We want to build a high-level depalletizer for mid-size breweries and soft drink fillers: it takes full pallets of new bottles or cans and feeds them to the line a layer at a time, still standing. Two breweries will take the first machines this season, and after that I count on 40 a year. It should cost us no more than €60,000 to build, so no money for tooling we can't use again.

The load is fixed: pallets of 800 x 1000 mm, 144 high, nine layers of 265 mm including a 2 mm pad under each, one more pad and a loose top frame above. A pallet weighs up to 1,500 kg; top frame and pad up to 30 kg. Sliding a layer can take 1,000 N. Pallets arrive on chains 490 mm above the floor, and containers must leave at 3,300 mm, straight on. I want a layer every 25 seconds while a pallet is in. Pads and frames have to end up in one neat stack that holds at least a dozen pallets' worth, and our customers' trucks can only fetch it from the aisle where the pallets come in.

The halls give us 5.7 m under the roof steel, and their trucks lift 2 tonnes, so it must arrive in pieces lighter than that. There is 400 V with 7.5 kW for the motors, and air at 6 bar on a G1/2 connection. Floors are wet and things get splashed, so IP55. If anything over 100 kg is held up in the air and its motor or brake lets go, it must not drop more than 40 mm.

**Design reasoning**

## What the load and the hall fix

From infeed to sweep plane, the last layer must rise 3,300 − 490 − 144 − 2 = 2,664 mm. With 300 kg allowed for a carriage, the hoisted weight is 1,800 kg × 9.81 = 17.7 kN. Forty machines a year and a season's deadline point to sawn sections, laser-cut plate and catalogue drives.

| Choice | Taken | Rejected, and why |
|---|---|---|
| Reaching each layer | Raise the pallet to a fixed sweep | A sweep that descends: loose containers then need their own lift to 3.3 m |
| Hanging the carriage | Four chains, one in each post | Rear pair only: 14.7 kN × 350 mm, over rollers 200 mm apart, puts 26 kN on the rollers |
| Moving pads | Swivel arm on one column | Gantry: rails across 1.9 m between stacks, and another frame beyond the magazine |

## Hoisting on four corners

Two 250 x 100 x 8 forks rise between the conveyor strands, 28 mm clear on each side. Each twists the 80 x 120 x 8 back beam with 7.4 kN × 0.46 m = 3.4 kNm, or 26 MPa.

The load's centre lies midway between the lifting runs of the front and rear chains, so each lift chain takes a quarter, 4.4 kN. The motor chains carry more, 17.7 / 2 = 8.9 kN each, so all are 16B. The 70 mm drive shaft sees at most 5.5 kN × 543 mm = 3.0 kNm under the inner motor chain, about 100 MPa at the keyseat. A lift idler pulls on its axle with 8.9 kN, 54.5 mm from the post; its M24 nut must clamp with about 55 kN to keep the 60 mm collar seated all round.

The rear tracks guide. The front ones are 8 mm wider, so their rollers float and the chains keep the carriage level.

A spring-driven bolt rides a 15-tooth ratchet on the drive shaft. One tooth is 17 × 25.4 / 15 = 29 mm of lift. Air withdraws the bolt only for lowering.

## Keeping loose containers upright

The sweep carriage is a cage: pusher in front, two side plates and a rear retainer. It stands open at 880 x 1,125 mm while a layer rises into it, then closes to 760 x 975 around a layer of 757 x 973. At the far end the retainer lifts 250 mm, which clears the containers by 22 mm.

The carriage runs on roller rails screwed to folded side beams. One rail locates and the other floats, so the beams need no machined seats. A stainless dead plate bridges to the mat; its 15° ramp takes up a layer that stands low.

Two grippers hold the pad's front and left edges during the sweep. Their lower tongues push with at most 196 N and the upper with 226 N, so the lower never opens the upper.

## Pads under a 5.7 m roof

The head rises on two 30 mm rods that top out at 5,350 mm with an 890 mm stroke. So the cups take each pad where it lies, at 3,300 mm. With 190 mm less the hoist would have to lift the pad to them, which it can't do with the bottom one, and cans would need longer cup stems. Setting the first pad down on the magazine's pallet would take 1,994 mm, and rods up to 6,454 mm. So the head lets go inside a hood, and ribs steer the pads between the guides. The deck is at 2,050 mm to shorten that fall.

The arm swings 120°, which turns the magazine's mouth toward the infeed aisle. The column is a 168 x 10 pipe, tied to the shaft 0.96 m below the console's deck. About 1.3 kNm bends the length above that tie by 0.4 mrad, or 0.5 mm at the head.

## Drives within 7.5 kW

Doubling the hoist's speed would take 17.7 kN × 0.3 m/s = 5.3 kW at the load, too much beside the other drives. It gets 4 kW and 0.15 m/s.

| Axis | Needs | Has |
|---|---|---|
| Hoist, 4 kW, 70:1 | 17.7 kN | 23 kN |
| Pallet conveyor, 1.1 kW, 38:1 | 1,500 kg at friction 0.25, 52 mm radius: 191 Nm | 250 Nm |
| Sweep, 0.75 kW, 18:1 | 1.0 kN | 2.2 kN |
| Mat, 1.1 kW, 24:1 | two layers and the mat, 350 kg, at friction 0.25: 42 Nm | 162 Nm |
| Swivel, 0.55 kW, 30:1, then 5:1 | about 146 kg·m² to 1 rad/s in 0.6 s: 243 Nm | 470 Nm |
| Head lift, 63 mm cylinder | 71 kg: 0.70 kN | 1.68 kN |
| Retainer lift, 32 mm cylinder | about 10 kg: 0.1 kN | 0.36 kN |

Hoist, sweep and swivel motors have brakes; the head has a spring-applied rod lock.

## Pieces for forty a year

| Family | Material | Process, and what it asks |
|---|---|---|
| Posts, beams, rails, magazine | S235 | Sawn sections, square cuts, welded |
| Sweep's side beams, gussets, cheeks, brackets, hood | S235 | Laser-cut, some folded |
| Roller tracks | S355 channel | Sawn, drilled, screwed in so they can be replaced |
| Pusher, side plates, retainer, dead plate | Stainless 304 | Laser-cut, some folded, the dead plate's ramp milled; they touch or stand close to wet containers |
| Pusher facing; wear strips | Acetal; HDPE | Laser-cut; sawn, countersunk |
| Sprockets; hoist, conveyor and sweep shafts | C45 | Turned with milled teeth; bright bar, ground |
| Swivel pinion | 42CrMo4 | Turned, hobbed, induction hardened |
| Head plate, cup bars | Aluminium 6061 | Laser-cut; sawn; light for the arm |

Only the slewing ring's two seats are faced after welding; their 20 mm plates allow 2.5 mm for it. Gearmotors, slewing ring, bearings, rails, chains, cylinders, cups, mat and sensors are bought.

## Cables and air across two moving axes

Cables leave a box on the lower tie and climb the column. Motor, encoder, 24 V with bus, and air cross the swivel in one free bow; 24 V and air go on along the arm and through a cable chain to the head. A second chain in a trough on the left beam feeds the sweep carriage.

## Building and servicing it

1. Weld the shaft frame, carriages, conveyor, column, arm and magazine; face the ring seats.
2. Level and anchor the shaft frame. Fit the hoist drive, shafts and tracks.
3. Set in the conveyor, lower in the carriage, thread the chains.
4. Add ties, walls, side beams and table; then the sweep carriage, its drive and the front cover.
5. Erect column, arm and head; place the magazine; connect and test.

For service, the hoist shafts slide part of the way out through 90 mm holes in the posts, as far as the base beams. Shims take up the motor chains, slots the link chains, and anchor bolts level the carriage.

## Check against the brief

| Target | Verdict |
|---|---|
| Pallet and layer sizes, 490 and 3,300 mm levels | Met; the mat's top lies 0.6 mm under the dead plate, and containers leave straight on, in line with the infeed |
| 1,500 kg; 1,000 N; 30 kg | Met by the drives, as tabled; structure to be load-tested |
| Layer every 25 s | To be tested. Sweep out and back 9.5 s, head 3.6 s, hoist 1.8 s, plus clamping and ramps: about 23 s |
| Containers stay standing | To be tested |
| A dozen pallets' pads and frames | Room met: 730 mm of stack / 50 mm = 14.6, so 14 pallets fit, each with its bottom pad, if frames are 30 mm high as drawn. A dozen fit up to 40 mm; the breweries have yet to give the height. A 700 mm stroke would stop 150 mm short of that pad even with the carriage on its upper buffers; 890 mm reaches it. The head's open jaws are 918 mm wide and the open cage only 880, so the controller lets the head down into the shaft only while the cage stands over the mat. The jaws pass the left gripper by 5 mm, which needs a trial. Neatness to be tested, as the pads fall |
| Truck access from infeed aisle | Direction met, at 30° to the aisle; ask the breweries whether their forks reach the deck at 2,050 mm |
| 5.7 m roof | Met: 5,350 mm |
| Pieces under 2 t | Met: the heaviest, the welded shaft frame, is about 0.75 t |
| 7.5 kW, 400 V, 6 bar, G1/2 | Met: the motors' shaft ratings add up to 7.5 kW. Losses come on top, but the hoist needs only about 3 kW of its 4 and stands still during the sweep. Even all five at once, at the needs tabled, take about 5 kW at their shafts |
| IP55 | To be tested on the whole machine; the terminal boxes are specified for it, and the motors, valve blocks, sensors and stop button must be ordered to it |
| Drop under 40 mm | At rest and rising, to be tested: 29 mm by the ratchet's pitch, plus give, for which 11 mm is left. A free fall over one tooth puts 17.7 kN × 0.029 m = 0.5 kJ into bolt, shaft and chains; calculate their strength and give first. Missed while the carriage goes down with the empty pallet, about 250 kg, as the bolt is then withdrawn and needs 0.15 s to come back. Before release the front shaft needs a friction brake on a freewheel, always on and strong enough to hold more than these 250 kg, or 170 Nm at the shaft, so that the motor drives the carriage down against it. Still to be worked out: a lining that keeps this torque when wet or worn, and an arm that holds the brake yet lets the shaft shift to take up the link chains |
| €60,000 | Not costed; served by stock sections, laser work, bought drives, the single column and almost no machining after welding. No piece needs a mould or die of its own. Bought parts and shop hours must be priced before release |
| Two machines this season, then 40 a year | Not shown: needs suppliers' lead times and a shop schedule |

The model lacks one thing needed before release: its front shaft has no friction brake or freewheel yet.

Trade-offs, with what they leave open:

- The first pad falls 1.1 m in the magazine, together with its frame. If they land askew, the magazine needs a deck that sinks as the stack grows.
- The catch guards against motor, brake and motor chains, not a broken drive shaft. If a lift chain breaks, three remain and a switch reports it. The shaft's fatigue at the keyseats, and the track rollers' load with three chains, are still to be calculated.
- The empty pallet leaves by the front. Lowering it takes at least 18 s, during which nothing is swept.
- The grippers hold only the difference in friction between the pad's two faces; slippery pads need a trial, and larger tongue cylinders if they slip.

design.py (build123d, millimetres) builds the pieces and their assembly, and ends with product, the parts list, where each made piece names the folder of its shop programs. Part 1 of 6:

FILE: design.py
"""High-level sweep-off depalletizer: pallet conveyor, hoist shaft, sweep, discharge belt, swivel arm and pad magazine."""

import math
from collections import defaultdict
from contextlib import contextmanager

from build123d import *


def polar(radius, *angles, about=(0, 0)):
    return [(about[0] + radius * math.cos(math.radians(a)), about[1] + radius * math.sin(math.radians(a))) for a in angles]


def grid(us, vs):
    return [(u, v) for u in us for v in vs]


def both(half, about=0):
    return (about - half, about + half)


def pitch_radius(chain, teeth):
    return chain["pitch"] / 2 / math.sin(math.pi / teeth)


SIDES = (1, -1)
PITCH = {5: 0.8, 6: 1, 8: 1.25, 10: 1.5, 12: 1.75, 16: 2, 20: 2.5, 24: 3}
CLEAR = {5: 5.5, 6: 6.6, 8: 9, 10: 11, 12: 13.5, 16: 17.5, 20: 22, 24: 26}
WASHERS = {8: (8.4, 16, 1.6), 12: (13, 24, 2.5), 16: (17, 30, 3), 20: (21, 37, 3), 24: (25, 44, 4)}  # ISO 7089
LEAD_IN, WELD_PLAY, SHAFT_PLAY, SPIGOT_PLAY, SEAT_GRIP = 1, 0.4, 0.06, 0.2, 0.02

# The load. The origin lies on the floor under its centre.
PALLET_W, PALLET_L, PALLET_H = 800, 1000, 144
PAD_T, LAYER_H, LAYERS = 2, 265, 9
BOTTLE_PITCH, BOTTLE_ROWS = 108, (7, 9)
TOP_FRAME_OVER, TOP_FRAME_BAR, TOP_FRAME_H = 10, 45, 30
CONVEYOR_Z, SWEEP_Z = 490, 3300

# Chains to ISO 606, keys to DIN 6885 A (shaft: width, height, depth in the shaft, depth in the hub)
CHAIN_16B = dict(pitch=25.4, roller=15.88, plate=21, inside=17, link=25.45, outside=32, eye=8.3, tooth=16, tip=5)
CHAIN_12B = dict(pitch=19.05, roller=12.07, plate=16, inside=11.7, link=15.75, outside=22, eye=5.8, tooth=11, tip=3.5)
KEYS = {70: (20, 12, 7.5, 4.9), 60: (18, 11, 7, 4.4), 35: (10, 8, 5, 3.3)}
# Hubs: diameter, end, key's length and centre, set screw and its place, all from the middle of the teeth
LARGE_HUB = dict(d=105, end=48, key=56, key_at=20, screw=10, screw_at=30)
LONG_HUB = dict(d=105, end=85, key=90, key_at=38, screw=10, screw_at=50)
SMALL_HUB = dict(d=54, end=19, key=28, key_at=6, screw=6, screw_at=12.5)

# Shaft frame
BEAM_X, BEAM_Z, BEAM_Y, BEAM = 875, 230, (-400, 1620), (150, 200, 8)
BEAM_IN, BEAM_TOP, BEAM_UNDER = BEAM_X - BEAM[0] / 2, BEAM_Z + BEAM[1] / 2, BEAM_Z - BEAM[1] / 2
FOOT_Y, FOOT_PAD, CAP_T = (-310, 1540), (120, 20), 6
POST_X, POST_Y, POST_Z = 660, (-280, 420), (170, 3665)  # the web's outer face; the posts' centres; their ends
POST_W, POST_D, POST_T = 200, 80, 8
WEB_IN, POST_BACK = POST_X - POST_T, POST_Y[1] + POST_W / 2
SOLE_IN, SOLE_W, SOLE_T, GUSSET_T, GUSSET_TOP = 490, 290, 20, 15, 780
KNEE_T, KNEE_Z, KNEE_REACH, KNEE_BOLTS, BEAM_BOLT_Z = 10, (3365, 3745), 480, (60, -100, -270, -440), 3708
RAIL, RAIL_X, RAIL_Z = (60, 60, 5), 620, [620 + 440 * k for k in range(7)]
WALL_Y, WALL_L = sum(POST_Y) / 2, POST_Y[1] - POST_Y[0] - POST_W
WALL_T, WALL_Z, WALL_SCREWS, WALL_X = 3, (590, 3290), both(150), RAIL_X - RAIL[0] / 2
TIE, TIE_END, DEAD_T = (80, 80, 8), 785, 8
TIE_Y, TIE_Z = POST_BACK + TIE[0] / 2, (1205, SWEEP_Z - DEAD_T - TIE[1] / 2)
TIE_BACK = POST_BACK + TIE[0]
BACK_RAIL_HALF, BACK_RAIL_Z, BACK_SCREWS, TIE_BOLT_X, TIE_BOLTS = 620, (630, 2230), both(480), 600, both(15)

# Lift carriage
LIFT_BEAM, LIFT_BAR, LIFT_X, LIFT_FRONT = (80, 120, 8), 40, 560, -380
LIFT_BACK = PALLET_L / 2 - LIFT_BEAM[0]
FORK, FORK_X, FORK_TIP, FORK_PLATE_T = (250, 100, 8), 185, -600, 10
UPRIGHT_W, UPRIGHT_Z, UPRIGHT_T = 180, (380, 750), 15
UPRIGHT_OUT = LIFT_X + UPRIGHT_T
ANCHOR_Z, ANCHOR_T, ANCHOR_HALF, ANCHOR_ARM, ANCHOR_SPINE, ANCHOR_BOLTS, SPACER_T = 610, 25, 72, 22, (-48, 10), grid((-20,), both(40)), 10
ANCHOR_THREAD, FLAG_Z, FLAG_T, FLAG_TIP = (-57, 23), 450, 15, 642

# Hoist, inside the posts and under the conveyor
PILLOW_X, PILLOW_H, PILLOW_BOLTS, PILLOW_FOOT = 530, 79.4, both(105), 28  # pillow block UCP 214
HOIST_D, HOIST_Z, HOIST_HALF, HOIST_TEETH = 70, POST_Z[0] + PILLOW_H, 648, 17
HOIST_R = pitch_radius(CHAIN_16B, HOIST_TEETH)
LAST_LAYER, SERVICE_HOLE = SWEEP_Z - CONVEYOR_Z - PALLET_H - PAD_T, 90
# The carriage creeps the last 100 to each end. It waits 10 under the chains for a pallet; past the final switches, it meets its buffers.
CREEP, FINAL, HOIST_RANGE = 100, (-18, LAST_LAYER + 10), (-32, LAST_LAYER + 40)
LIFT_CHAIN_X, LINK_CHAIN_X, IDLER_Z = UPRIGHT_OUT + SPACER_T + ANCHOR_T / 2, 465, 3565
HOIST_MOTOR, MOTOR_CHAIN_HALF, MOTOR_SHAFT_D, MOTOR_FACE = (-200, 966), 187, 60, 132
MOTOR_FLANGE, MOTOR_BOLT_X, MOTOR_BOLT_Z, MOTOR_SHIM = (240, 300, 15), 85, both(110), 3
MOTOR_BOLTS = grid(both(MOTOR_BOLT_X), MOTOR_BOLT_Z)
CROSS = (150, 100, 8)
CROSS_Y, CROSS_TOP = HOIST_MOTOR[1] - MOTOR_FACE - MOTOR_SHIM - MOTOR_FLANGE[2] - CROSS[0] / 2, HOIST_Z + CROSS[1] / 2
GUARD_HALF, GUARD_Y, GUARD_T, GUARD_STUD, GUARD_STUDS = 225, (530, 1170), 2, 45, both(60)
CATCH_X, CATCH_STROKE, CATCH_WHEEL, CATCH_NOTCH, CATCH_FLATS, CATCH_NOSE = 398, 15, (160, 30, 15), 20, 24, 60
CATCH_PLATE, CATCH_BOLTS, CATCH_CHEEK_X, CATCH_CHEEK_T = (140, 170, 20), grid(both(22), both(64)), 52, 12
CATCH_Y = POST_Y[1] + CATCH_WHEEL[0] / 2 + 7 + CATCH_PLATE[2]
# Where each wheel's teeth stand, the way its hub points, and the hub
FRONT_HUBS = [*((side * LINK_CHAIN_X, -side, LARGE_HUB) for side in SIDES), (-LIFT_CHAIN_X, -1, LARGE_HUB), (LIFT_CHAIN_X, 1, LARGE_HUB)]
REAR_HUBS = [*((HOIST_MOTOR[0] + side * MOTOR_CHAIN_HALF, -side, LONG_HUB) for side in SIDES), (CATCH_X, -1, LONG_HUB), *FRONT_HUBS]
DRIVE_KEYS, FRONT_KEYS = ([(x + way * hub["key_at"], hub["key"]) for x, way, hub in hubs] for hubs in (REAR_HUBS, FRONT_HUBS))
IDLER_BEARING, CIRCLIP_GROOVE, CIRCLIP_T, SEAT_PLAY, WASHER_T = (35, 72, 17), (75, 2.65), 2.5, 0.02, 4  # two ball bearings 6207 behind a circlip DIN 472
IDLER_HALF, IDLER_HUB, IDLER_LIP, IDLER_FLOOR = 24, 100, 65, 19
IDLER_CLIP = IDLER_FLOOR - 2 * IDLER_BEARING[2]
AXLE_SHOULDER, AXLE_COLLAR, AXLE_STEP, AXLE_STUD, AXLE_THREAD, AXLE_WEB = 42, 60, -26, 24, 36, LIFT_CHAIN_X - WEB_IN
# The rear tracks guide the carriage. The front ones are wider, so that their rollers float and the four chains keep it level.
TRACK, FRONT_TRACK_W, TRACK_PLAY, TRACK_Z, TRACK_SCREWS = (77, 34, 12), 85, 2, (380, 3510), [600 + 680 * k for k in range(5)]
ROLLER_D, ROLLER_Z, STOP, STOP_SCREWS, STOP_BUFFER_X, BUFFER = 52.5, both(100, ANCHOR_Z), (50, 40, 30), both(14), -16, (30, 20)
STOP_Z = [z + travel + way * ((ROLLER_D + STOP[1]) / 2 + BUFFER[1]) for z, travel, way in zip(ROLLER_Z, HOIST_RANGE, (-1, 1))]

# Pallet conveyor
SHAFT_D, GEAR_KEY = 35, 80
STRAND_X, STRAND_Y, STRAND_TEETH, STRAND_Z = (-370, 0, 370), (-738, 338), 17, 430
STRAND_R = pitch_radius(CHAIN_12B, STRAND_TEETH)
CHEEK_GAP, CHEEK_T, CHEEK_Y, CHEEK_Z = 40, 12, (-820, 410), (345, 478)
CHEEK_OUT, CHEEK_IN = STRAND_X[2] + CHEEK_GAP / 2 + CHEEK_T, STRAND_X[2] - CHEEK_GAP / 2 - CHEEK_T
STRIP_Y, STRIP_W, STRIP_T, STRIP_SCREWS, CARRIER_WALL = (-660, 270), 30, 12, (-580, -180, 220), 5
STRIP_Z = STRAND_Z + STRAND_R - CHAIN_12B["plate"] / 2 - STRIP_T
BEARER, BEARER_Y, BEARER_HALF, LEG_X, LEG_D, LEG_T, LEG_Z, PLUG_T = (70, 70, 5), (-665, 70), 420, 340, 60, 4, 75, 20
FLANGE_BOLTS, FLANGE_HALF, FLANGE_T, SHAFT_SLOT, TAKE_UP = both(65), 78, 14, 52, 16  # oval flange bearing FYTB 35 TF
MOTOR_PLATE_X, MOTOR_PLATE_T, MOTOR_PLATE_DROP = 570, 10, 155
TORQUE_EYE, TORQUE_BUSH = (BEARER_Y[0] - STRAND_Y[0], -165), (12.2, 40, 30)  # from the shaft; bore, diameter, length
TORQUE_LUG_BACK = (TORQUE_BUSH[2] - MOTOR_PLATE_T) / 2 + CHEEK_T
PALLET_GUIDE, PALLET_GUIDE_Y, PALLET_GUIDE_Z, PALLET_GUIDE_BOLTS, GUIDE_SPACER_T = (350, 150, 35, 5), -150, (440, 540), grid(both(250), (460,)), 3  # half length, flare, sheet

# Right-angle geared motors with hollow shafts: half thickness, the box's extents, bolt square, motor axis, the way the cable glands look
GEAR_LARGE = dict(half=65, x=(-80, 80), y=(-120, 70), bolts=grid(both(50), both(50)), offset=-55, d=156, gland=1)
GEAR_SMALL = dict(half=50, x=(-60, 55), y=(-95, 52), bolts=grid(both(40), both(40)), offset=-42, d=118, gland=-1)
CONVEYOR_GEAR_X = MOTOR_PLATE_X + MOTOR_PLATE_T + GEAR_LARGE["half"]
CONVEYOR_KEYS = [*((x + SMALL_HUB["key_at"], SMALL_HUB["key"]) for x in STRAND_X), (CONVEYOR_GEAR_X, GEAR_KEY)]

# Guided air cylinders: width, thickness, yoke plate, bore, rods, guide centres, counterbored fixing holes, yoke holes
GUIDED_32 = dict(w=112, t=48, yoke=12, bore=32, rod=16, guides=39, fix=24, screw=6, sink=7, tap_at=22, tap=8)
GUIDED_25 = dict(w=93, t=42, yoke=10, bore=25, rod=12, guides=32, fix=17, screw=5, sink=7, tap_at=18, tap=5)
DEAD_LENGTH, YOKE_GAP = 38, 2

# Sweep
SIDE_Y, SIDE_Z, SIDE_R = (-990, 1450), (POST_Z[1], 4015), 10
COVER_HALF, COVER_Z, COVER_T, COVER_EYE = 705, 3490, 8, (-545, 3750)
END_BLOCK, END_BLOCK_Z, END_BOLTS, END_SCREWS = (60, 30), (3685, 3995), grid((607, 637), (3705, 3745, 3955)), (3725, 3840, 3975)
TORQUE_BOLTS = grid((460, 515), (3585, 3635, 3685))
SWEEP_RANGE = (-150, 1450)
GUIDE_Z, GUIDE_Y, GUIDE_H, GUIDE_SCREWS = 3760, (-740, 1420), 45, [-700 + 160 * k for k in range(14)]  # roller rails, size 43
RAIL_SECTION, RAIL_ROLLER, RACE_X, RACE_VEE = (43, 21, 5.5), (31.9, 10), -13.5, 2.5
BLOCK_Y, BLOCK_L, BLOCK_BOLTS, BLOCK_SHIM = (-490, -130), 134, grid((-54, -18, 18, 54), (0,)), 2
MEMBER, MEMBER_Y = (40, 100, 6), (-606, 730)
MEMBER_OUT = WEB_IN - GUIDE_H - BLOCK_SHIM
MEMBER_IN = MEMBER_OUT - MEMBER[0]
SWEEP_CHAIN_X, SWEEP_CHAIN_Y, SWEEP_CHAIN_Z, SWEEP_TEETH, SWEEP_HALF, SWEEP_MOTOR_X = 632, (-900, 1291), 3920, 12, 706, 485
SWEEP_R = pitch_radius(CHAIN_12B, SWEEP_TEETH)
SWEEP_KEYS = [*((x, SMALL_HUB["key"]) for x in both(SWEEP_CHAIN_X - SMALL_HUB["key_at"])), (SWEEP_MOTOR_X, GEAR_KEY)]
DOG_Y, DOG_T, DOG_TIP, DOG_TOP, LUG_T, BUFFER_Z, BUFFER_BLOCK = -335, 20, 642, 3860, 15, 3840, (40, 40, 60)
BUFFER_Y = [DOG_Y + travel + way * (DOG_T / 2 + BUFFER[1]) for travel, way in zip(SWEEP_RANGE, (-1, 1))]
PUSHER_Y, PUSHER_HALF, PUSHER_T, PUSHER_Z, PUSHER_RIB, PUSHER_GUSSET_X = -560, 470, 6, SWEEP_Z + 5, (30, 80, 3), 250
PUSHER_BOLT_Z, OVER_FINGERS = GUIDE_Z + 25, SWEEP_Z + 28  # what passes over the pad grippers ends here
PUSHER_GUSSET_TOP = GUIDE_Z - MEMBER[1] / 2 - 5
PUSHER_RIB_Z = (OVER_FINGERS + 6, PUSHER_GUSSET_TOP - PUSHER_RIB[1])  # the upper rib spreads the gussets' load along the carriage beam
PUSHER_BOLTS, FACING, FACING_SCREWS = (-420, -140, 140, 420), (415, 255, 8), grid((-370, -125, 125, 370), (3420, 3520))
# The cage stands open while a layer rises into it. Then side plates and retainer close to 2 off the layer
SIDE_PLATE_X, SIDE_STROKE, SIDE_PLATE_T, SIDE_FLARE, SIDE_PLATE_HALF = 440, 60, 5, (15, 30), 550
HANGER_Y, HANGER_Z, HANGER_W, HANGER_T = both(355, 5), 3480, 100, 8
SIDE_CASE = (SIDE_PLATE_X + SIDE_PLATE_T + GUIDED_25["yoke"] + YOKE_GAP, HANGER_Z - GUIDED_25["t"] / 2)
HANGER_BOLTS = grid(both(30), (GUIDE_Z,))
BRIDGE_Y, BRIDGE_T, BRIDGE_TOP, BRIDGE_CHORD, BRIDGE_TIE, BRIDGE_TIE_X = (596, 716), 8, 4170, 75, (40, 40, 4), both(500)
RETAINER_STROKE, CLOSING_STROKE, RETAINER_Y, RETAINER_Z, RETAINER_HALF, RETAINER_T, SADDLE_T = 250, 150, 573, SWEEP_Z + 35, 374, 4, 8
RETAINER_CASE_Z = BRIDGE_TOP - RETAINER_STROKE - DEAD_LENGTH
RETAINER_CASE_Y, SADDLE_Z = BRIDGE_Y[0] - GUIDED_32["t"] / 2, RETAINER_CASE_Z - YOKE_GAP - GUIDED_32["yoke"] - RETAINER_STROKE - SADDLE_T
CLOSING_CASE = (RETAINER_Y + RETAINER_T + GUIDED_32["yoke"] + YOKE_GAP, SADDLE_Z - GUIDED_32["t"] / 2)
VALVE_PLATE_SCREWS, VALVE_AT = [(210, 4135), (340, 4135)], (330, 4050)
DUCT, UPPER_DUCT, LOWER_DUCT, DUCT_KNEE_Y = (40, 45, 2), (-740, 290, 3958), (-860, 500, 3642), -300  # from, to, height
UPPER_DUCT_SCREWS = (-650, 200)
SIDE_BOX_AT, CABINET_AT, FRONT_BOX_AT = (40, 3810), (440, 3900), (-455, 3695)
# The sweep's cable chain lies in a trough outside the left beam
TROUGH, TROUGH_Y, TROUGH_Z, TROUGH_SCREWS = (70, 55, 30, 4), (520, 1460), 3945, grid((580, 980, 1380), (3982,))  # width, both legs, sheet
LINKS, LINKS_R, LINKS_X, LINKS_ENDS, LINKS_SCREWS = (35, 50), 63, -695, (1400, 750), grid(both(15), (40,))  # the fixed end lies at the middle of the stroke
LINKS_Z = [TROUGH_Z + TROUGH[3] + LINKS[0] / 2 + up for up in (0, 2 * LINKS_R)]
LINKS_BOW_Y = LINKS_ENDS[1] + SWEEP_RANGE[0] / 2 - 5

# Pad grippers: x runs along the pad's edge from the tongues, y toward the pad from its edge, z from the sweep plane.
# Both tongues open, so they take a pad that lies 6 high or low. On the last layer the lower one enters the pallet, and clamps pad and deck together.
GRIPPER_X, GRIPPER_LEFT_Y, ADVANCE, PRESS, PINCH, BRACKET_T = 270, 108, 50, 20, 75, 6
FINGER_TIP, TONGUE, FINGER_T, FINGER_OPEN, PINCH_T, PINCH_OPEN, JAW_PAD_T = -34, 30, 6, 14, 8, -62, 5
PRESS_X, PINCH_X, ADVANCE_X, ADVANCE_Z, SLIDE_PLATE_Y, SLIDE_PLATE_T = -66, 96, 180, -42, -72, 8
PINCH_Y, PINCH_TOP = SLIDE_PLATE_Y - GUIDED_25["t"] / 2, PINCH_OPEN - JAW_PAD_T - PINCH_T
ADVANCE_Y = SLIDE_PLATE_Y - GUIDED_32["yoke"] - YOKE_GAP
PRESS_Z, PINCH_Z = (top - GUIDED_25["yoke"] - YOKE_GAP for top in (FINGER_OPEN - PRESS, PINCH_TOP))
ELBOW_Y, ELBOW_T, ELBOW_X, ELBOW_TOP, ELBOW_BOLTS = -690, 10, 645, SWEEP_Z - 10, grid((610,), (-708, -585))
GRIPPER_PLATE_X = GRIPPER_X + ADVANCE_X + GUIDED_32["t"] / 2

# Dead plate and discharge mat
DEAD_HALF, DEAD_Y, DEAD_SCREWS, DEAD_EDGE, DEAD_BEVELS = 560, (POST_BACK - 2, 756), (-480, -160, 160, 480), 1, (15, 20)
MAT, MAT_TEETH, MAT_SPROCKET_X, MAT_STRIP_X = dict(pitch=25.4, roller=8.7, tooth=11, tip=2), 12, (-360, -180, 0, 180, 360), (-430, -270, -90, 90, 270, 430)
MAT_R, DRUM_Y, DRUM_Z, BELT_HALF = pitch_radius(MAT, MAT_TEETH), (770, 1900), 3246, 450
TABLE_X, TABLE_Z, TABLE_BOLTS, TABLE_MOTOR_X = 470, (3150, 3290), grid(both(510), (3240, 3270)), -540
TABLE_GEAR_X = TABLE_MOTOR_X - MOTOR_PLATE_T - GEAR_LARGE["half"]
MAT_KEYS = [(x + SMALL_HUB["key_at"], SMALL_HUB["key"]) for x in MAT_SPROCKET_X]
DRUM_KEYS = [(TABLE_GEAR_X, GEAR_KEY), *MAT_KEYS]
BED_Y, BED_TUBE_Y, BED_Z, STAY_Y, STAY_BOLTS = (790, 1880), (900, 1120, 1335, 1550, 1770), round(DRUM_Z + MAT_R - MAT["roller"] / 2 - STRIP_T - 0.2, 1), 1400, both(25)
FENCE_Y, FENCE_Z, JACK_OFF, JACK_GAP = (915, 1845), 3380, 10, 20

# Column, swivel and arm. The arm's x runs out from the pivot.
REACH, BEARING_OF_PIVOT, SWIVEL = 1100, 28, 120
PIVOT = polar(REACH, BEARING_OF_PIVOT)[0]
ARM_ANGLE = 180 + BEARING_OF_PIVOT
COLUMN_X, COLUMN_D, COLUMN_T = 880, 168, 10
COLUMN_OFF = COLUMN_X - PIVOT[0]
COLUMN_PAD, COLUMN_BOLTS, COLLAR_T, COLLAR_BOLTS = (260, 340, 20), grid(both(100), both(135)), 12, (700, 755)
DECK_Z, DECK_T, CONSOLE_REACH, CONSOLE_H, CONSOLE_T = 4260, 20, 320, 120, 6
CONSOLE_HALF = COLUMN_D / 2 + CONSOLE_T
STAND_AT, STAND_D, STAND_T, STAND_TOP, LEDGE_Z = polar(280, 70)[0], 42.4, 4, 4555, 4470  # far enough from the arm's socket to keep the bow's radius above 150
TANK_X, FILTER_X, PORT_DOWN, GLAND_H = 120, 275, 145, 22
MODULE, RING_TEETH, PINION_TEETH, BACKLASH, RING_H, RING_STEP = 4, 90, 18, 0.2, 45, 5
PINION_X = MODULE * (RING_TEETH + PINION_TEETH) / 2
RING_BOLTS, ARM_BOLTS = polar(150, 45, 90, 135, 225, 270, 315), polar(110, 50, 90, 130, 230, 270, 310)
# A dog under the arm's tail trips a switch 3 degrees past each station, and meets a buffer at 6
TAIL_R, TAIL_DOG, STOP_POST, ARM_BUFFER, ARM_BUFFER_Z, OVER_SWING, SWITCH_SWING = 218, (60, 50, 20), (56, 60, 20), (50, 50), 37, 6, 13
SWIVEL_SWITCHES = polar(TAIL_R, BEARING_OF_PIVOT - SWITCH_SWING, BEARING_OF_PIVOT + SWIVEL + SWITCH_SWING)
SEAT_DEPTH, DECK_SEAT, FLANGE_SEAT, JIG_HOLES = 2.5, (386, 260), (296, 170), grid(both(50), both(30))  # both seats of the slewing ring are faced after welding
DECK_TOP = DECK_Z + DECK_T
RING_Z = DECK_TOP - SEAT_DEPTH
ARM, ARM_X, ARM_FLANGE_T, ARM_CAP_T, GEAR_PAD_T = (120, 120, 6), (-235, 840), 20, 8, 12
ARM_UNDER = RING_Z + RING_H + RING_STEP + ARM_FLANGE_T - SEAT_DEPTH
ARM_Z, ARM_TOP = ARM_UNDER + ARM[1] / 2, ARM_UNDER + ARM[1]
PINION_Z, PINION_W, PINION_NECK, NECK_HOLE, PINION_COLLAR = DECK_TOP + 2, 42, 39, 46, (48, 3)
PINION_BEARING, HOUSING, HOUSING_SPIGOT, HOUSING_SCREWS = (40, 68, 15), (116, 18), (60, 52), polar(48, 45, 135, 225, 315)  # ball bearing 6008, right over the teeth
PINION_SEAT = ARM_TOP + GEAR_PAD_T - PINION_Z
PINION_KEYS = [(PINION_SEAT + GEAR_SMALL["half"], GEAR_KEY)]
TIP, TIP_END, SOCKET_X, SOCKET_L = (100, 100, 5), 1120, 230, 170

# Head lift: x runs along the arm from the cylinder's axis
SLIDE_X, HEAD_STROKE, ROD_D, ROD_TOP, ROD_HALF, GUIDE_PLATE_T = 1190, 890, 30, 5350, 95, 15
ROD_ANGLE = 90 - BEARING_OF_PIVOT
RODS = polar(ROD_HALF, ROD_ANGLE, ROD_ANGLE + 180)
BUSH_SCREWS = [p for rod in RODS for p in polar(30, *(ROD_ANGLE + 45 + 90 * k for k in range(4)), about=rod)]  # flanged ball bushing LMF 30 L
LIFT_SCREWS = polar(40, *(ROD_ANGLE + 45 + 90 * k for k in range(4)))
LIFT_SQUARE, LIFT_DEAD, ROD_LOCK = 75, 60, (60, 48)  # compact cylinder, holes to ISO 21287; its nose holds a spring-applied rod lock
GUIDE_UNDER, GUIDE_TOP = ARM_Z - TIP[1] / 2 - GUIDE_PLATE_T, ARM_Z + TIP[1] / 2 + GUIDE_PLATE_T
CARRIER_X, CARRIER, CARRIER_TOP, CARRIER_SCREWS, CARRIER_FOOT, CARRIER_WALL_T, CARRIER_PITCH = (90, 210), (46, 62), 5335, both(40), 4, 2, 45
CARRIER_R = (CARRIER_X[1] - CARRIER_X[0]) / 2
CARRIER_BOW_Z = CARRIER_TOP - CARRIER_R - CARRIER[0] / 2

# Head, about the pad's centre
HEAD_Z, HEAD_T, CUP_Z, HEAD_BAR, HEAD_BAR_HALF = 4300, 12, 4190, (40, 25), 500
CUP_X, CUP_Y, JAW_Y, JAW_STROKE, JAW_SPARE, JAW_T, JAW_LIP = 330, (-420, 0, 420), both(220), 50, 10, 4, 22
JAW_SHUT = PALLET_W / 2 + TOP_FRAME_OVER + JAW_PAD_T - JAW_SPARE  # the jaws stall on the frame before their stroke ends
JAW_CASE_X = JAW_SHUT - GUIDED_32["yoke"] - YOKE_GAP
BAR_SCREWS = [y + off for y in JAW_Y for off in both(46)]
STROKES = {"Advance": ADVANCE, "Press": PRESS, "Pinch": PINCH, "Side": SIDE_STROKE, "Retainer": RETAINER_STROKE, "Closing": CLOSING_STROKE, "Jaw": JAW_STROKE}
EJECTOR_AT, HEAD_VALVES_AT = (-392, -115), (130, -220)

# Magazine, about its own centre; it stands square to the head at the end of the swivel
MAG_AT, MAG_ANGLE = polar(REACH, ARM_ANGLE + SWIVEL, about=PIVOT)[0], SWIVEL - 90
MAG_X, MAG_Y, MAG_Z, MAG_LEG, MAG_RAIL, MAG_TOP_RAIL, MAG_DECK = 600, 475, (115, 3245), (60, 60, 4), (50, 50, 3), (50, 50, 5), (60, 100, 3)
MAG_RAIL_Z, MAG_DECK_Z, MAG_BEARER_Y, MAG_GUIDE_RAIL_Z = (440, 1210), 2000, both(350), (2330, 2880)
MAG_TOP_RAIL_Z = MAG_Z[1] - MAG_RAIL[1] / 2
GUIDE_X, GUIDE_BACK, GUIDE_HALF_H, SHEET_T = 535, 435, 545, 3
REAR_STUDS, FRONT_STUDS = (30, 330), (-290, -410)
WING_Y, WING_L, WING_ANGLE, WING_KNOBS, WING_BLOCK_T = -515, 180, -15, (25, 100), 20
WING_KNOB_Z = sum(MAG_GUIDE_RAIL_Z) / 2 + GUIDE_HALF_H - 30
HOOD_X, HOOD_Y, HOOD_H, HOOD_LIP, HOOD_FLANGE = 572, 500, 665, 25, 50
HOOD_LONG_SCREWS, HOOD_SHORT_SCREWS, HOOD_SCREW_IN = (-480, -160, 160, 480), (-360, 0, 360), 30
HATCH, HATCH_Z, HATCH_SCREWS, CLINCH_HOLE = (900, 480), 305, grid((-425, 0, 425), both(215)), 8.7
LEAD_PLAY, LEAD_T, FRONT_LEADS, SIDE_LEADS = 5, 6, both(320), both(250)  # ribs in the hood steer what the head lets go to just inside the guides
MAG_BOX_Z, MAG_EYE_Y, TAB_T = 3080, -160, 10  # the eye looks between two guides at the top of a full stack

# Switches and boxes
G_HALF, G_PITCH, BOX_STAND_OFF = 20.955, 1.814, 18  # pipe thread G1/2, ISO 228; the side box bridges the knee
GLAND_D, GLAND_L, BOX_GLAND_L, HOIST_GLANDS = 20, 18, 14, grid((130,), both(20, -240))
SWITCH_D, SWITCH_L, SWITCH_THREAD, SWITCH_NUT_T, SWITCH_GAP = 30, 100, 90, 5, 5  # inductive, M30 x 1.5
SWITCH_LEAD = 8  # a flag trips it this far before its axis
CHAIN_SWITCH, CHAIN_SWITCH_Z = (18, 60, 24, 4), 900  # M18 x 1: thread, length, its nuts' flats and height; it faces the side plates of a lift chain's taut run
SWEEP_SWITCH_Y = [DOG_Y + y - PUSHER_Y for y in (PUSHER_Y, *DEAD_Y)]  # home, and both edges of the dead plate
HOIST_SWITCH_Z = [round(FLAG_Z + end + way * (FLAG_T / 2 - back)) for end, way in zip(FINAL, (-1, 1)) for back in (-SWITCH_LEAD, CREEP + 10)]  # final and slow-down, at each end
EYE_SCREWS, EYE_PLUG, LAYER_EYE, TABLE_EYE_Z, PALLET_EYE, END_EYE_X = both(18), 40, (622, SWEEP_Z + 18), 3400, (220, 440), 350
HUB_AT = (-25, 720)  # on the left rear post
STOP_BUTTON_Z, MAIN_BOX_AT, BOX_PLATE_T, EAR_T, SUPPLY_X, INLET_X = 1400, (730, 850), 6, 4, 400, 680
BOXES = {  # length, width, height, where its screws are
    "main": (450, 120, 120, grid(both(240), (0,))),
    "supply": (180, 90, 60, grid(both(105), (0,))),
    "side": (560, 240, 50, grid(both(295), (0,))),
    "valves": (100, 440, 150, grid(both(65), (-165,))),
    "arm": (130, 100, 145, grid(both(80), (0,))),
    "head": (120, 80, 75, grid(both(75), (0,))),
    "magazine": (260, 150, 130, grid(both(145), (0,))),
    "stop": (80, 72, 60, grid(both(55), (0,))),
    "valve": (110, 50, 35, grid(both(70), (0,))),
    "hub": (140, 60, 50, grid(both(85), (0,))),
    "cage": (150, 70, 50, grid(both(90), (0,))),
    "front": (110, 150, 80, grid(both(25), both(25))),
}

# Cable clamps hold their bundle this far off the face; earth studs
CLAMP_RISE, LANE, RISER_Y, LUG_L, LUG_TONGUE = 12, 14, 632, 24, 1.5
TIE_CLAMPS, CROSS_CLAMPS, SOLE_CLAMP_X, COLUMN_CLAMPS, ARM_CLAMPS = both(300), grid((350, 500), (32,)), 770, (1600, 2100, 2550, 3350), (420, 780)
COVER_CLAMPS, ELBOW_CLAMPS, TABLE_CLAMPS = grid((-200, 300), (3525,)), grid((ELBOW_X - RAIL[0] / 2,), (3410, 3290)), grid((1050, 1450), (3180,))
LEFT_BEAM_CLAMPS, RIGHT_BEAM_CLAMPS, BRIDGE_CLAMP = grid((-680, 0), (3960,)), grid((750, 1100), (3710,)), (-207, 4135)
TROUGH_CLAMPS = grid((620, 1150), (3905,))
CROSS_EARTHS, CHEEK_EARTH, ARM_EARTH = grid((750, 620), (-35,)), (140, 400), (-130, 0)


# Sketches. Across X their coordinates are y, z; across Y x, z; across Z x, y.

WAYS = {"+X": (1, 0, 0), "-X": (-1, 0, 0), "+Y": (0, 1, 0), "-Y": (0, -1, 0), "+Z": (0, 0, 1), "-Z": (0, 0, -1)}


def rect(us, vs, r=0):
    with BuildSketch() as sketch:
        with Locations((sum(us) / 2, sum(vs) / 2)):
            Rectangle(abs(us[1] - us[0]), abs(vs[1] - vs[0]))
        if r:
            fillet(sketch.vertices(), r)
    return sketch.sketch


def square(w, h, r=0):
    return rect(both(w / 2), both(h / 2), r)


def discs(d, points=((0, 0),)):
    with BuildSketch() as sketch:
        with Locations(*points):
            Circle(d / 2)
    return sketch.sketch


def slots(between, w, points=((0, 0),), angle=0):
    with BuildSketch() as sketch:
        with Locations(*points):
            SlotCenterToCenter(between, w, rotation=angle)
    return sketch.sketch


def outline(points, r=0):
    with BuildSketch() as sketch:
        with BuildLine():
            Polyline(*points, close=True)
        make_face()
        if r:
            fillet(sketch.vertices(), r)
    return sketch.sketch


def hexagon(flats):
    with BuildSketch() as sketch:
        RegularPolygon(flats / 2, 6, major_radius=False)
    return sketch.sketch


def ring(outer, inner):
    with BuildSketch() as sketch:
        Circle(outer / 2)
        Circle(inner / 2, mode=Mode.SUBTRACT)
    return sketch.sketch


def hollow(w, h, wall):
    """A cold-formed rectangular hollow section."""
    with BuildSketch() as sketch:
        RectangleRounded(w, h, 2 * wall)
        RectangleRounded(w - 2 * wall, h - 2 * wall, wall, mode=Mode.SUBTRACT)
    return sketch.sketch


def channel(w, depth, wall):
    """A channel with its back on the origin, open toward -u."""
    with BuildSketch() as sketch:
        Rectangle(depth, w, align=(Align.MAX, Align.CENTER))
        with Locations((-wall, 0)):
            Rectangle(depth, w - 2 * wall, align=(Align.MAX, Align.CENTER), mode=Mode.SUBTRACT)
    return sketch.sketch


def folded(points, t, r):
    """Sheet folded along these points; its thickness lies to their left, and each bend has the inside radius r."""
    line = [Vector(p) for p in points]
    ways = [(b - a).normalized() for a, b in zip(line, line[1:])]
    lefts = [Vector(-way.Y, way.X) for way in ways]
    other = [p + (a + b) * (t / (1 + a.dot(b))) for p, a, b in zip(line, [lefts[0], *lefts], [*lefts, lefts[-1]])]
    with BuildSketch() as sketch:
        add(outline([*line, *other[::-1]]))
        for k in range(1, len(line) - 1):
            inside, outside = (other[k], line[k]) if ways[k - 1].cross(ways[k]).Z > 0 else (line[k], other[k])
            fillet(sketch.vertices().sort_by_distance(outside)[0], r + t)
            fillet(sketch.vertices().sort_by_distance(inside)[0], r)
    return sketch.sketch


def chain_teeth(chain, teeth):
    """Roller seats, and flanks struck from the next seat's centre."""
    r, seat, step = pitch_radius(chain, teeth), round(0.51 * chain["roller"], 1), 360 / teeth
    tip, flank = r + chain["tip"], chain["pitch"] - seat
    here, there = (Vector(p) for p in polar(r, 0, step))
    corner = step - math.degrees(math.acos((tip**2 + r**2 - flank**2) / (2 * tip * r)))
    foot, top = here + (there - here).normalized() * seat, Vector(polar(tip, corner)[0])
    side = there + ((foot + top) / 2 - there).normalized() * flank
    under = [Vector(p.X, -p.Y) for p in (top, side, foot)]
    arcs = [under, (under[2], Vector(r - seat, 0), foot), (foot, side, top), (top, *(Vector(p) for p in polar(tip, step / 2, step - corner)))]
    with BuildSketch() as sketch:
        with BuildLine():
            for k in range(teeth):
                for arc in arcs:
                    ThreePointArc(*(p.rotate(Axis.Z, k * step) for p in arc))
        make_face()
    return sketch.sketch


def gear_teeth(teeth, turn=0):
    """Involute teeth of 20 degrees, the first on the angle turn."""
    r, step = MODULE * teeth / 2, 360 / teeth
    base, root, tip = r * math.cos(math.radians(20)), r - 1.25 * MODULE, r + MODULE

    def half(radius):
        angle, pressure = math.acos(min(base / radius, 1)), math.radians(20)
        return math.degrees((math.pi * MODULE - 2 * BACKLASH) / (4 * r) + math.tan(pressure) - pressure - math.tan(angle) + angle)

    foot = root + 0.5 * MODULE
    start = max(base, foot)
    radii = [start + (tip - start) * f for f in (0, 0.15, 0.4, 0.7, 1)]
    heel = half(start) + math.degrees(0.3 * MODULE / root)
    with BuildSketch() as sketch:
        with BuildLine():
            for k in range(teeth):
                at = turn + k * step
                for way in SIDES:
                    flank = Spline(*(polar(radius, at + way * half(radius))[0] for radius in radii))
                    if start > foot:
                        flank = Line(polar(foot, at + way * half(start))[0], flank @ 0)
                    TangentArc(flank @ 0, polar(root, at + way * heel)[0], tangent=-(flank % 0))
                ThreePointArc(*polar(tip, at - half(tip), at, at + half(tip)))
                ThreePointArc(*polar(root, at + heel, at + step / 2, at + step - heel))
        make_face()
    return sketch.sketch


# Features, added to the part that is being built.


def across(axis, level):
    return {"X": Plane.YZ.offset(level), "Y": Plane.XZ.offset(-level), "Z": Plane.XY.offset(level)}[axis]


def spot(axis, level, point):
    return across(axis, level).from_local_coords(point)


def prism(axis, span, sketch, mode=Mode.ADD):
    extrude(across(axis, min(span)) * sketch, amount=abs(span[1] - span[0]), dir=WAYS["+" + axis], mode=mode)


def pocket(axis, span, sketch):
    prism(axis, span, sketch, Mode.SUBTRACT)


def holes(axis, span, d, points=((0, 0),)):
    pocket(axis, span, discs(d, points))


def lathe(profile, at=Plane.XY, mode=Mode.ADD):
    """Revolves the points (radius, height) about the plane's normal."""
    revolve(at.location * Rot(90, 0, 0) * outline(profile), Axis(at.origin, at.z_dir), mode=mode)


def tapped(way, level, d, depth, points=((0, 0),)):
    """Blind threads in the face that looks that way, drilled three pitches deeper."""
    core, floor = (d - PITCH[d]) / 2, depth + 3 * PITCH[d]
    for point in points:
        lathe([(0, 0), (d / 2, 0), (d / 2, -depth), (core, -depth), (core, -floor), (0, -floor - 0.6 * core)], Plane(spot(way[1], level, point), z_dir=WAYS[way]), Mode.SUBTRACT)


def countersunk(way, level, d, depth, points):
    """Through holes for ISO 10642 heads in the face that looks that way."""
    rim, bore = 1.13 * d, CLEAR[d] / 2
    for point in points:
        lathe([(0, 0), (rim, 0), (bore, bore - rim), (bore, -depth), (0, -depth)], Plane(spot(way[1], level, point), z_dir=WAYS[way]), Mode.SUBTRACT)


def keyseats(d, keys):
    """Seats for round-ended keys (centre, length) on the +x side of a shaft along z."""
    w, _, depth, _ = KEYS[d]
    for z, length in keys:
        pocket("X", (d / 2 - depth, d / 2), slots(length - w, w, [(0, z)], 90))


def keyway(d, span):
    w, _, _, depth = KEYS[d]
    pocket("Z", span, rect((0, d / 2 + depth), both(w / 2)))


def guided_holes(size, stroke):
    """Where the screws pass through a guided cylinder: across it, and along it from its front face."""
    return grid(both(size["fix"]), (-12, 12 - stroke - DEAD_LENGTH))


def box_screws(box, u, v, upright=False):
    return [(u + b, v + a) if upright else (u + a, v + b) for a, b in BOXES[box][3]]


def under_slide(points):
    """Points given along the arm from the lift cylinder, as they lie on the head."""
    turned = [Vector(x + SLIDE_X - REACH, y).rotate(Axis.Z, ARM_ANGLE) for x, y in points]
    return [(p.X, p.Y) for p in turned]


def tube(axis, span, size):
    with BuildPart() as part:
        prism(axis, span, hollow(*size))
    return part.part


def plate(axis, t, sketch):
    with BuildPart() as part:
        prism(axis, (0, t), sketch)
    return part.part


# Shaft frame


def make_base_beam():
    with BuildPart() as part:
        prism("Y", BEAM_Y, hollow(*BEAM))
        holes("Z", (-BEAM[1] / 2, 0), CLEAR[20], grid((0,), FOOT_Y))
    return part.part


def make_beam_cap():
    return plate("Y", CAP_T, square(BEAM[0] - 10, BEAM[1] - 10, 12))


def make_foot_pad():
    with BuildPart() as part:
        prism("Z", (0, FOOT_PAD[1]), square(FOOT_PAD[0] - 10, FOOT_PAD[0], 10))
        holes("Z", (0, FOOT_PAD[1]), 20)
    return part.part


def make_cross_beam():
    with BuildPart() as part:
        prism("X", both(BEAM_IN), hollow(*CROSS))
        holes("Z", (0, CROSS[1] / 2), 6, CROSS_CLAMPS + CROSS_EARTHS)
        holes("Y", (0, CROSS[0] / 2), 6, box_screws("supply", SUPPLY_X, 0) + box_screws("valve", INLET_X, 0))
    return part.part


def make_motor_flange():
    with BuildPart() as part:
        prism("Y", (0, MOTOR_FLANGE[2]), square(*MOTOR_FLANGE[:2], 15))
        holes("Y", (0, MOTOR_FLANGE[2]), CLEAR[16], MOTOR_BOLTS)
    return part.part


def make_motor_shim():  # more of these are slipped in from the side to take up the motor chains
    with BuildPart() as part:
        prism("Y", (0, MOTOR_SHIM), rect((-20, 35), both(140), 4))
        pocket("Y", (0, MOTOR_SHIM), slots(40, CLEAR[16], grid((-20,), MOTOR_BOLT_Z)))
    return part.part


def make_catch_plate():  # the catch cylinder's nose sits in it, close behind the wheel
    face = (-CATCH_PLATE[2], 0)
    with BuildPart() as part:
        prism("Y", face, square(*CATCH_PLATE[:2], 10))
        holes("Y", face, CATCH_NOSE + 0.3)
        holes("Y", face, 10, CATCH_BOLTS)
    return part.part


def make_catch_cheek():  # it straddles the cross beam
    face, front = both(CATCH_CHEEK_T / 2), CROSS_Y - CROSS[0] / 2
    with BuildPart() as part:
        prism("X", face, rect((CATCH_Y, CROSS_Y), both(CROSS[1] / 2 + 22)))
        pocket("X", face, rect((front, CROSS_Y), both((CROSS[1] + WELD_PLAY) / 2)))
    return part.part


def tapped_stud(length):
    with BuildPart() as part:
        prism("X", (0, length), discs(25))
        tapped("-X", 0, 8, 18)
    return part.part


def make_guard_stud():
    return tapped_stud(GUARD_STUD)


def make_chain_guard():  # over both motor chains
    low, top, sides = HOIST_Z - 100, CROSS_TOP + GUARD_STUD, both(GUARD_HALF + GUARD_T)
    with BuildPart() as part:
        prism("Y", GUARD_Y, folded([(-GUARD_HALF, low), (-GUARD_HALF, top), (GUARD_HALF, top), (GUARD_HALF, low)], GUARD_T, 3))
        pocket("X", sides, rect(both(CROSS[0] / 2 + 4, CROSS_Y), (low - 10, CROSS_TOP + 4), 5))
        pocket("Z", (top, top + GUARD_T), rect(both(MOTOR_FLANGE[0] / 2 + 5), (CROSS_Y + 55, GUARD_Y[1] + 10), 5))
        holes("Z", (top, top + GUARD_T), CLEAR[8], grid(GUARD_STUDS, (CROSS_Y,)))
    return part.part


def make_post_sole():  # it carries the post and a pillow block
    with BuildPart() as part:
        prism("Z", (-SOLE_T, 0), rect((SOLE_IN - POST_X, BEAM_IN - POST_X), both(SOLE_W / 2), 10))
        pocket("Z", (-SOLE_T, 0), slots(70, 44, [(LIFT_CHAIN_X - POST_X, 0)], 90))  # the lift chain dips into this
        pocket("Z", (-SOLE_T, 0), slots(10, CLEAR[20], grid((PILLOW_X - POST_X,), PILLOW_BOLTS), 90))  # the front shaft takes up the link chains in these
        holes("Z", (-SOLE_T, 0), 6, [(SOLE_CLAMP_X - POST_X, 0)])
    return part.part


def post(side, rear):
    """Its flange on this side looks to the rear. The rear posts take the ties and the layer eyes, the left one also the switches."""
    with BuildPart() as part:
        prism("Z", POST_Z, channel(POST_W, POST_D, POST_T))
        holes("X", (-POST_T, 0), CLEAR[8], grid((0,), TRACK_SCREWS))
        holes("X", (-POST_T, 0), CLEAR[AXLE_STUD], [(0, IDLER_Z)])
        holes("X", (-POST_T, 0), SERVICE_HOLE, [(0, HOIST_Z)])  # the shaft slides out here, to free the wheels and the bearing at its other end
        holes("X", (-POST_T, 0), CHAIN_SWITCH[0] + 0.5, [(side * round(HOIST_R), CHAIN_SWITCH_Z)])
        if rear:
            holes("Y", (0, side * POST_W), 8, [(TIE_BOLT_X - POST_X, z + off) for z in TIE_Z + BACK_RAIL_Z for off in TIE_BOLTS])
            holes("Y", (0, -side * POST_W), 5, [(LAYER_EYE[0] - POST_X, LAYER_EYE[1] + off) for off in EYE_SCREWS])
        if rear and side < 0:
            holes("X", (-POST_T, 0), SWITCH_D + 0.5, grid((round(HOIST_R),), HOIST_SWITCH_Z))
            holes("X", (-POST_T, 0), 6, box_screws("stop", -55, STOP_BUTTON_Z, upright=True) + box_screws("hub", *HUB_AT, upright=True))
    return part.part


def make_front_post():
    return post(1, rear=False)


def make_left_front_post():
    return post(-1, rear=False)


def make_right_rear_post():
    return post(1, rear=True)


def make_left_rear_post():
    return post(-1, rear=True)


def make_post_gusset():
    lap, span = -POST_T, BEAM_IN - POST_X
    return plate("Y", GUSSET_T, outline([(lap, POST_Z[0]), (span, POST_Z[0]), (span, BEAM_TOP), (span + 50, BEAM_TOP), (span + 50, BEAM_TOP + 20), (20, GUSSET_TOP), (lap, GUSSET_TOP)]))


def make_knee_plate():
    edge, face = POST_W / 2 - 10, (0, KNEE_T)
    with BuildPart() as part:
        prism("X", face, outline([(edge, KNEE_Z[0]), (edge, KNEE_Z[1]), (-KNEE_REACH, KNEE_Z[1]), (-KNEE_REACH, POST_Z[1] - 15), (-edge, KNEE_Z[0])], 8))
        holes("X", face, CLEAR[AXLE_STUD], [(0, IDLER_Z)])
        holes("X", face, CLEAR[8], grid(KNEE_BOLTS, (BEAM_BOLT_Z,)))
        holes("X", face, 6, [(DUCT_KNEE_Y, LOWER_DUCT[2])])
    return part.part


def make_wall_rail():
    with BuildPart() as part:
        prism("Y", both(WALL_L / 2), hollow(*RAIL))
        holes("X", (-RAIL[0] / 2, 0), 5, grid(WALL_SCREWS, (0,)))
    return part.part


def tie(span, collar=False, table=False):
    half = TIE[0] / 2
    with BuildPart() as part:
        prism("X", span, hollow(*TIE))
        holes("Y", (-half, 0), 6, grid(BACK_SCREWS, (0,)))
        holes("Y", (-half, 0), CLEAR[8], grid(both(TIE_BOLT_X), TIE_BOLTS))
        holes("Y", (0, half), 15, grid(both(TIE_BOLT_X), TIE_BOLTS))  # the screws' way in
        holes("Z", (0, -half if collar else half), 6, grid(TIE_CLAMPS, (0,)))
        if collar:
            holes("Z", (0, half), 8, grid(COLLAR_BOLTS, (0,)))
        else:
            holes("Z", (-half, 0), 5, [(END_EYE_X + off, 0) for off in EYE_SCREWS])
        if table:
            holes("Z", (0, half), 6, grid(DEAD_SCREWS, (0,)))
            holes("Y", (0, half), 8, [(x, z - TIE_Z[1]) for x, z in TABLE_BOLTS])
    return part.part


def make_back_rail():
    return tie(both(BACK_RAIL_HALF))


def make_lower_tie():
    return tie((-POST_X, TIE_END), collar=True)


def make_upper_tie():
    return tie((-POST_X, TIE_END), collar=True, table=True)


def make_box_plate():
    with BuildPart() as part:
        prism("Y", (0, BOX_PLATE_T), rect(both(55), (-280, TIE_Z[0] + 15 - MAIN_BOX_AT[1]), 8))
        holes("Y", (0, BOX_PLATE_T), 6, box_screws("main", 0, 0, upright=True))
    return part.part


def make_column_pad():
    with BuildPart() as part:
        prism("Z", (0, COLUMN_PAD[2]), square(*COLUMN_PAD[:2], 15))
        holes("Z", (0, COLUMN_PAD[2]), 16, COLUMN_BOLTS)
    return part.part


def make_side_wall():
    with BuildPart() as part:
        prism("X", (0, WALL_T), rect(both(WALL_L / 2 - 8), WALL_Z, 5))
        holes("X", (0, WALL_T), CLEAR[5], grid(WALL_SCREWS, RAIL_Z))
    return part.part


def make_back_wall():
    with BuildPart() as part:
        prism("Y", (0, WALL_T), rect(both(POST_X - POST_D - 8), WALL_Z, 5))
        holes("Y", (0, WALL_T), CLEAR[6], grid(BACK_SCREWS, TIE_Z + BACK_RAIL_Z))
    return part.part


# Hoist


def track(width):
    with BuildPart() as part:
        prism("Z", TRACK_Z, channel(width, *TRACK[1:]))
        holes("X", (-TRACK[2], 0), 8, grid((0,), TRACK_SCREWS))
        holes("X", (-TRACK[2], 0), 10, grid(STOP_SCREWS, STOP_Z))
    return part.part


def make_roller_track():
    return track(TRACK[0])


def make_front_track():
    return track(FRONT_TRACK_W)


def make_track_stop():
    with BuildPart() as part:
        prism("X", (-STOP[2], 0), square(*STOP[:2]))
        holes("X", (-STOP[2], 0), CLEAR[10], grid(STOP_SCREWS, (0,)))
        tapped("+Z", STOP[1] / 2, 8, 12, [(STOP_BUFFER_X, 0)])
    return part.part


def shaft(d, span, keys=()):
    """Bright bar, ground to a slip fit in hubs and bearings, with a lead-in at each end."""
    with BuildPart() as part:
        prism("Z", span, discs(d - SHAFT_PLAY))
        chamfer(part.edges().filter_by(GeomType.CIRCLE), LEAD_IN)
        if keys:
            keyseats(d, keys)
    return part.part


def make_drive_shaft():
    return shaft(HOIST_D, both(HOIST_HALF), DRIVE_KEYS)


def make_front_shaft():
    return shaft(HOIST_D, both(HOIST_HALF), FRONT_KEYS)


def keyed_wheel(rim, width, hub, bore):
    """A rim with a hub on one side, a keyway, and a set screw over the key."""
    top, low, r = hub["end"], -width / 2, bore / 2
    with BuildPart() as part:
        prism("Z", both(width / 2), rim)
        prism("Z", (0, top), discs(hub["d"]))
        lathe([(0, low), (r + LEAD_IN, low), (r, low + LEAD_IN), (r, top - LEAD_IN), (r + LEAD_IN, top), (0, top)], mode=Mode.SUBTRACT)
        keyway(bore, (low, top))
        holes("X", (0, hub["d"]), hub["screw"], [(0, hub["screw_at"])])
    return part.part


def make_hoist_sprocket():
    return keyed_wheel(chain_teeth(CHAIN_16B, HOIST_TEETH), CHAIN_16B["tooth"], LARGE_HUB, HOIST_D)


def make_drive_sprocket():
    return keyed_wheel(chain_teeth(CHAIN_16B, HOIST_TEETH), CHAIN_16B["tooth"], LONG_HUB, HOIST_D)


def make_motor_sprocket():
    return keyed_wheel(chain_teeth(CHAIN_16B, HOIST_TEETH), CHAIN_16B["tooth"], LONG_HUB, MOTOR_SHAFT_D)

def make_catch_wheel():
    """A ratchet with a tooth for each 29 mm of lift: the bolt rides over its ramps as the carriage rises, and meets a square face if it sinks."""
    d, width, notches = CATCH_WHEEL
    face, root = -CATCH_FLATS / 2 - 0.2, d / 2 - 1 - CATCH_NOTCH
    with BuildSketch() as notch:
        add(outline([(face, root), polar(2 * CATCH_NOTCH, 40, about=(face, root))[0], (face, d / 2 + 10)]))
        fillet(notch.vertices().sort_by(Axis.Y)[0], 5.5)
    with BuildSketch() as rim:
        Circle(d / 2)
        with PolarLocations(0, notches):
            add(notch.sketch, mode=Mode.SUBTRACT)
    return keyed_wheel(rim.sketch, width, LONG_HUB, HOIST_D)


def make_idler_sprocket():
    """Both bearings are pressed into a ground seat, between a lip and a circlip."""
    r, (groove, wide) = (IDLER_BEARING[1] - SEAT_GRIP) / 2, CIRCLIP_GROOVE
    with BuildPart() as part:
        prism("Z", both(CHAIN_16B["tooth"] / 2), chain_teeth(CHAIN_16B, HOIST_TEETH))
        prism("Z", both(IDLER_HALF), discs(IDLER_HUB))
        lathe([(0, -IDLER_HALF), (r + LEAD_IN, -IDLER_HALF), (r, LEAD_IN - IDLER_HALF), (r, IDLER_FLOOR), (IDLER_LIP / 2, IDLER_FLOOR), (IDLER_LIP / 2, IDLER_HALF), (0, IDLER_HALF)], mode=Mode.SUBTRACT)
        holes("Z", (IDLER_CLIP - wide, IDLER_CLIP), groove)
    return part.part


def make_idler_axle():
    """Bearing seat, shoulder, collar, and an M24 stud that the nut draws against the post's web."""
    r, end, tail = (IDLER_BEARING[0] - SEAT_PLAY) / 2, IDLER_FLOOR - 0.5, AXLE_WEB - 55
    stud, collar, shoulder = AXLE_STUD / 2, AXLE_COLLAR / 2, AXLE_SHOULDER / 2
    with BuildPart() as part:
        lathe([(0, tail), (stud - 2, tail), (stud, tail + 2), (stud, AXLE_WEB), (collar, AXLE_WEB), (collar, AXLE_STEP), (shoulder, AXLE_STEP),
               (shoulder, IDLER_CLIP), (r, IDLER_CLIP), (r, end - LEAD_IN), (r - LEAD_IN, end), (0, end)])
        tapped("+Z", end, 8, 20)
    return part.part


def end_washer(d):
    with BuildPart() as part:
        prism("Z", (0, WASHER_T), ring(d, CLEAR[8]))
    return part.part


def make_idler_washer():
    return end_washer(AXLE_SHOULDER)


# Lift carriage


def make_lift_side_beam():  # a flat bar, which leaves room for the left pad gripper
    with BuildPart() as part:
        prism("Y", (LIFT_FRONT, LIFT_BACK), square(LIFT_BAR, LIFT_BEAM[1]))
    return part.part


def make_lift_back_beam():
    return tube("X", both(LIFT_X), LIFT_BEAM)


def make_fork():
    return tube("Y", (FORK_TIP, LIFT_BACK - FORK_PLATE_T), FORK)


def make_fork_plate():  # it gives the fork a flat seat all round
    return plate("Y", FORK_PLATE_T, square(FORK[0] + 30, LIFT_BEAM[1], 3))


def make_fork_cap():
    return plate("Y", CAP_T, square(FORK[0] - 10, FORK[1] - 10, 12))


def make_pallet_stop():
    return plate("Y", 8, rect(both(60), (-80, 110), 10))


def make_lift_upright():
    face = (0, UPRIGHT_T)
    with BuildPart() as part:
        prism("X", face, rect(both(UPRIGHT_W / 2), UPRIGHT_Z, 15))
        holes("X", face, CLEAR[16], grid((0,), ROLLER_Z))
        pocket("X", face, rect((-UPRIGHT_W, ANCHOR_SPINE[0] - 2), both(ANCHOR_HALF - ANCHOR_ARM, ANCHOR_Z), 8))  # a spanner reaches the anchor bolts' nuts here
        holes("X", face, CLEAR[16], [(y, ANCHOR_Z + z) for y, z in ANCHOR_BOLTS])
    return part.part


def make_anchor_spacer():
    with BuildPart() as part:
        prism("X", both(SPACER_T / 2), rect(ANCHOR_SPINE, both(ANCHOR_HALF), 6))
        holes("X", both(SPACER_T / 2), CLEAR[16], ANCHOR_BOLTS)
    return part.part


def make_chain_anchor():  # the anchor bolt in its upper arm carries and levels the corner, the lower one takes up the chain
    face = both(ANCHOR_T / 2)
    with BuildPart() as part:
        prism("X", face, rect((-84, ANCHOR_SPINE[1]), both(ANCHOR_HALF), 3))
        pocket("X", face, rect((-100, ANCHOR_SPINE[0]), both(ANCHOR_HALF - ANCHOR_ARM), 6))
        holes("X", face, 16, ANCHOR_BOLTS)
        holes("Z", both(ANCHOR_HALF), CLEAR[12], [(0, -HOIST_R)])
    return part.part


def make_switch_flag():  # it reaches between track and chain to the hoist's switches
    return plate("Z", FLAG_T, outline([(-UPRIGHT_OUT, -42), (-FLAG_TIP, -42), (-FLAG_TIP, -86), (20 - FLAG_TIP, -86), (20 - FLAG_TIP, -55), (-UPRIGHT_OUT, -55)]))


# Pallet conveyor


def make_conveyor_cheek():
    face, (front, back), (low, top) = (0, CHEEK_T), CHEEK_Y, CHEEK_Z
    with BuildPart() as part:
        prism("X", face, outline([(front + 45, low), (back, low), (back, top), (front + 25, top), (front, top - 25), (front, low + 55)], 5))
        pocket("X", face, slots(100, SHAFT_SLOT, [(STRAND_Y[0], STRAND_Z + 50)], 90))
        pocket("X", face, slots(24, CLEAR[16], [(STRAND_Y[1], STRAND_Z)]))  # take-up
        holes("X", face, 12, [(STRAND_Y[0] + y, STRAND_Z) for y in FLANGE_BOLTS])
        holes("X", face, 5, [(PALLET_EYE[0] + y, PALLET_EYE[1]) for y in EYE_SCREWS])
        holes("X", face, 6, [CHEEK_EARTH])
        holes("X", face, 8, [(PALLET_GUIDE_Y + y, z) for y, z in PALLET_GUIDE_BOLTS])
    return part.part


def make_pallet_guide():  # its flare centres the pallet as it comes in; it is alike at both ends, so one serves either side
    half, flare, out, t = PALLET_GUIDE
    with BuildPart() as part:
        prism("Z", PALLET_GUIDE_Z, folded([(out, half + flare), (0, half), (0, -half), (out, -half - flare)], t, t))
        holes("X", (0, t), CLEAR[8], PALLET_GUIDE_BOLTS)
    return part.part


def make_guide_spacer():
    with BuildPart() as part:
        prism("X", (0, GUIDE_SPACER_T), square(50, 34, 3))
        holes("X", (0, GUIDE_SPACER_T), CLEAR[8])
    return part.part


def make_strip_carrier():
    with BuildPart() as part:
        prism("Y", STRIP_Y, hollow(CHEEK_GAP, CHEEK_GAP, CARRIER_WALL))
        holes("Z", (0, CHEEK_GAP), 5, grid((0,), STRIP_SCREWS))
    return part.part


def wear_strip(span, screws):
    with BuildPart() as part:
        prism("Y", span, rect(both(STRIP_W / 2), (0, STRIP_T)))
        countersunk("+Z", STRIP_T, 5, STRIP_T, grid((0,), screws))
    return part.part


def make_wear_strip():
    return wear_strip(STRIP_Y, STRIP_SCREWS)


def make_front_bearer():
    return tube("X", (-BEARER_HALF, MOTOR_PLATE_X - TORQUE_LUG_BACK), BEARER)


def make_bearer_lug():  # the infeed conveyor is tied to it
    with BuildPart() as part:
        prism("Y", (-CAP_T, 0), rect(both(25), (-BEARER[1] / 2 - 35, 0), 10))
        holes("Y", (-CAP_T, 0), CLEAR[12], [(0, -BEARER[1] / 2 - 15)])
    return part.part


def make_rear_bearer():
    return tube("X", both(BEARER_HALF), BEARER)


def make_conveyor_leg():
    with BuildPart() as part:
        prism("Z", (LEG_Z, CHEEK_Z[0] - BEARER[1]), ring(LEG_D, LEG_D - 2 * LEG_T))
    return part.part


def make_leg_plug():
    with BuildPart() as part:
        prism("Z", (-PLUG_T, 0), ring(LEG_D, 20))
    return part.part
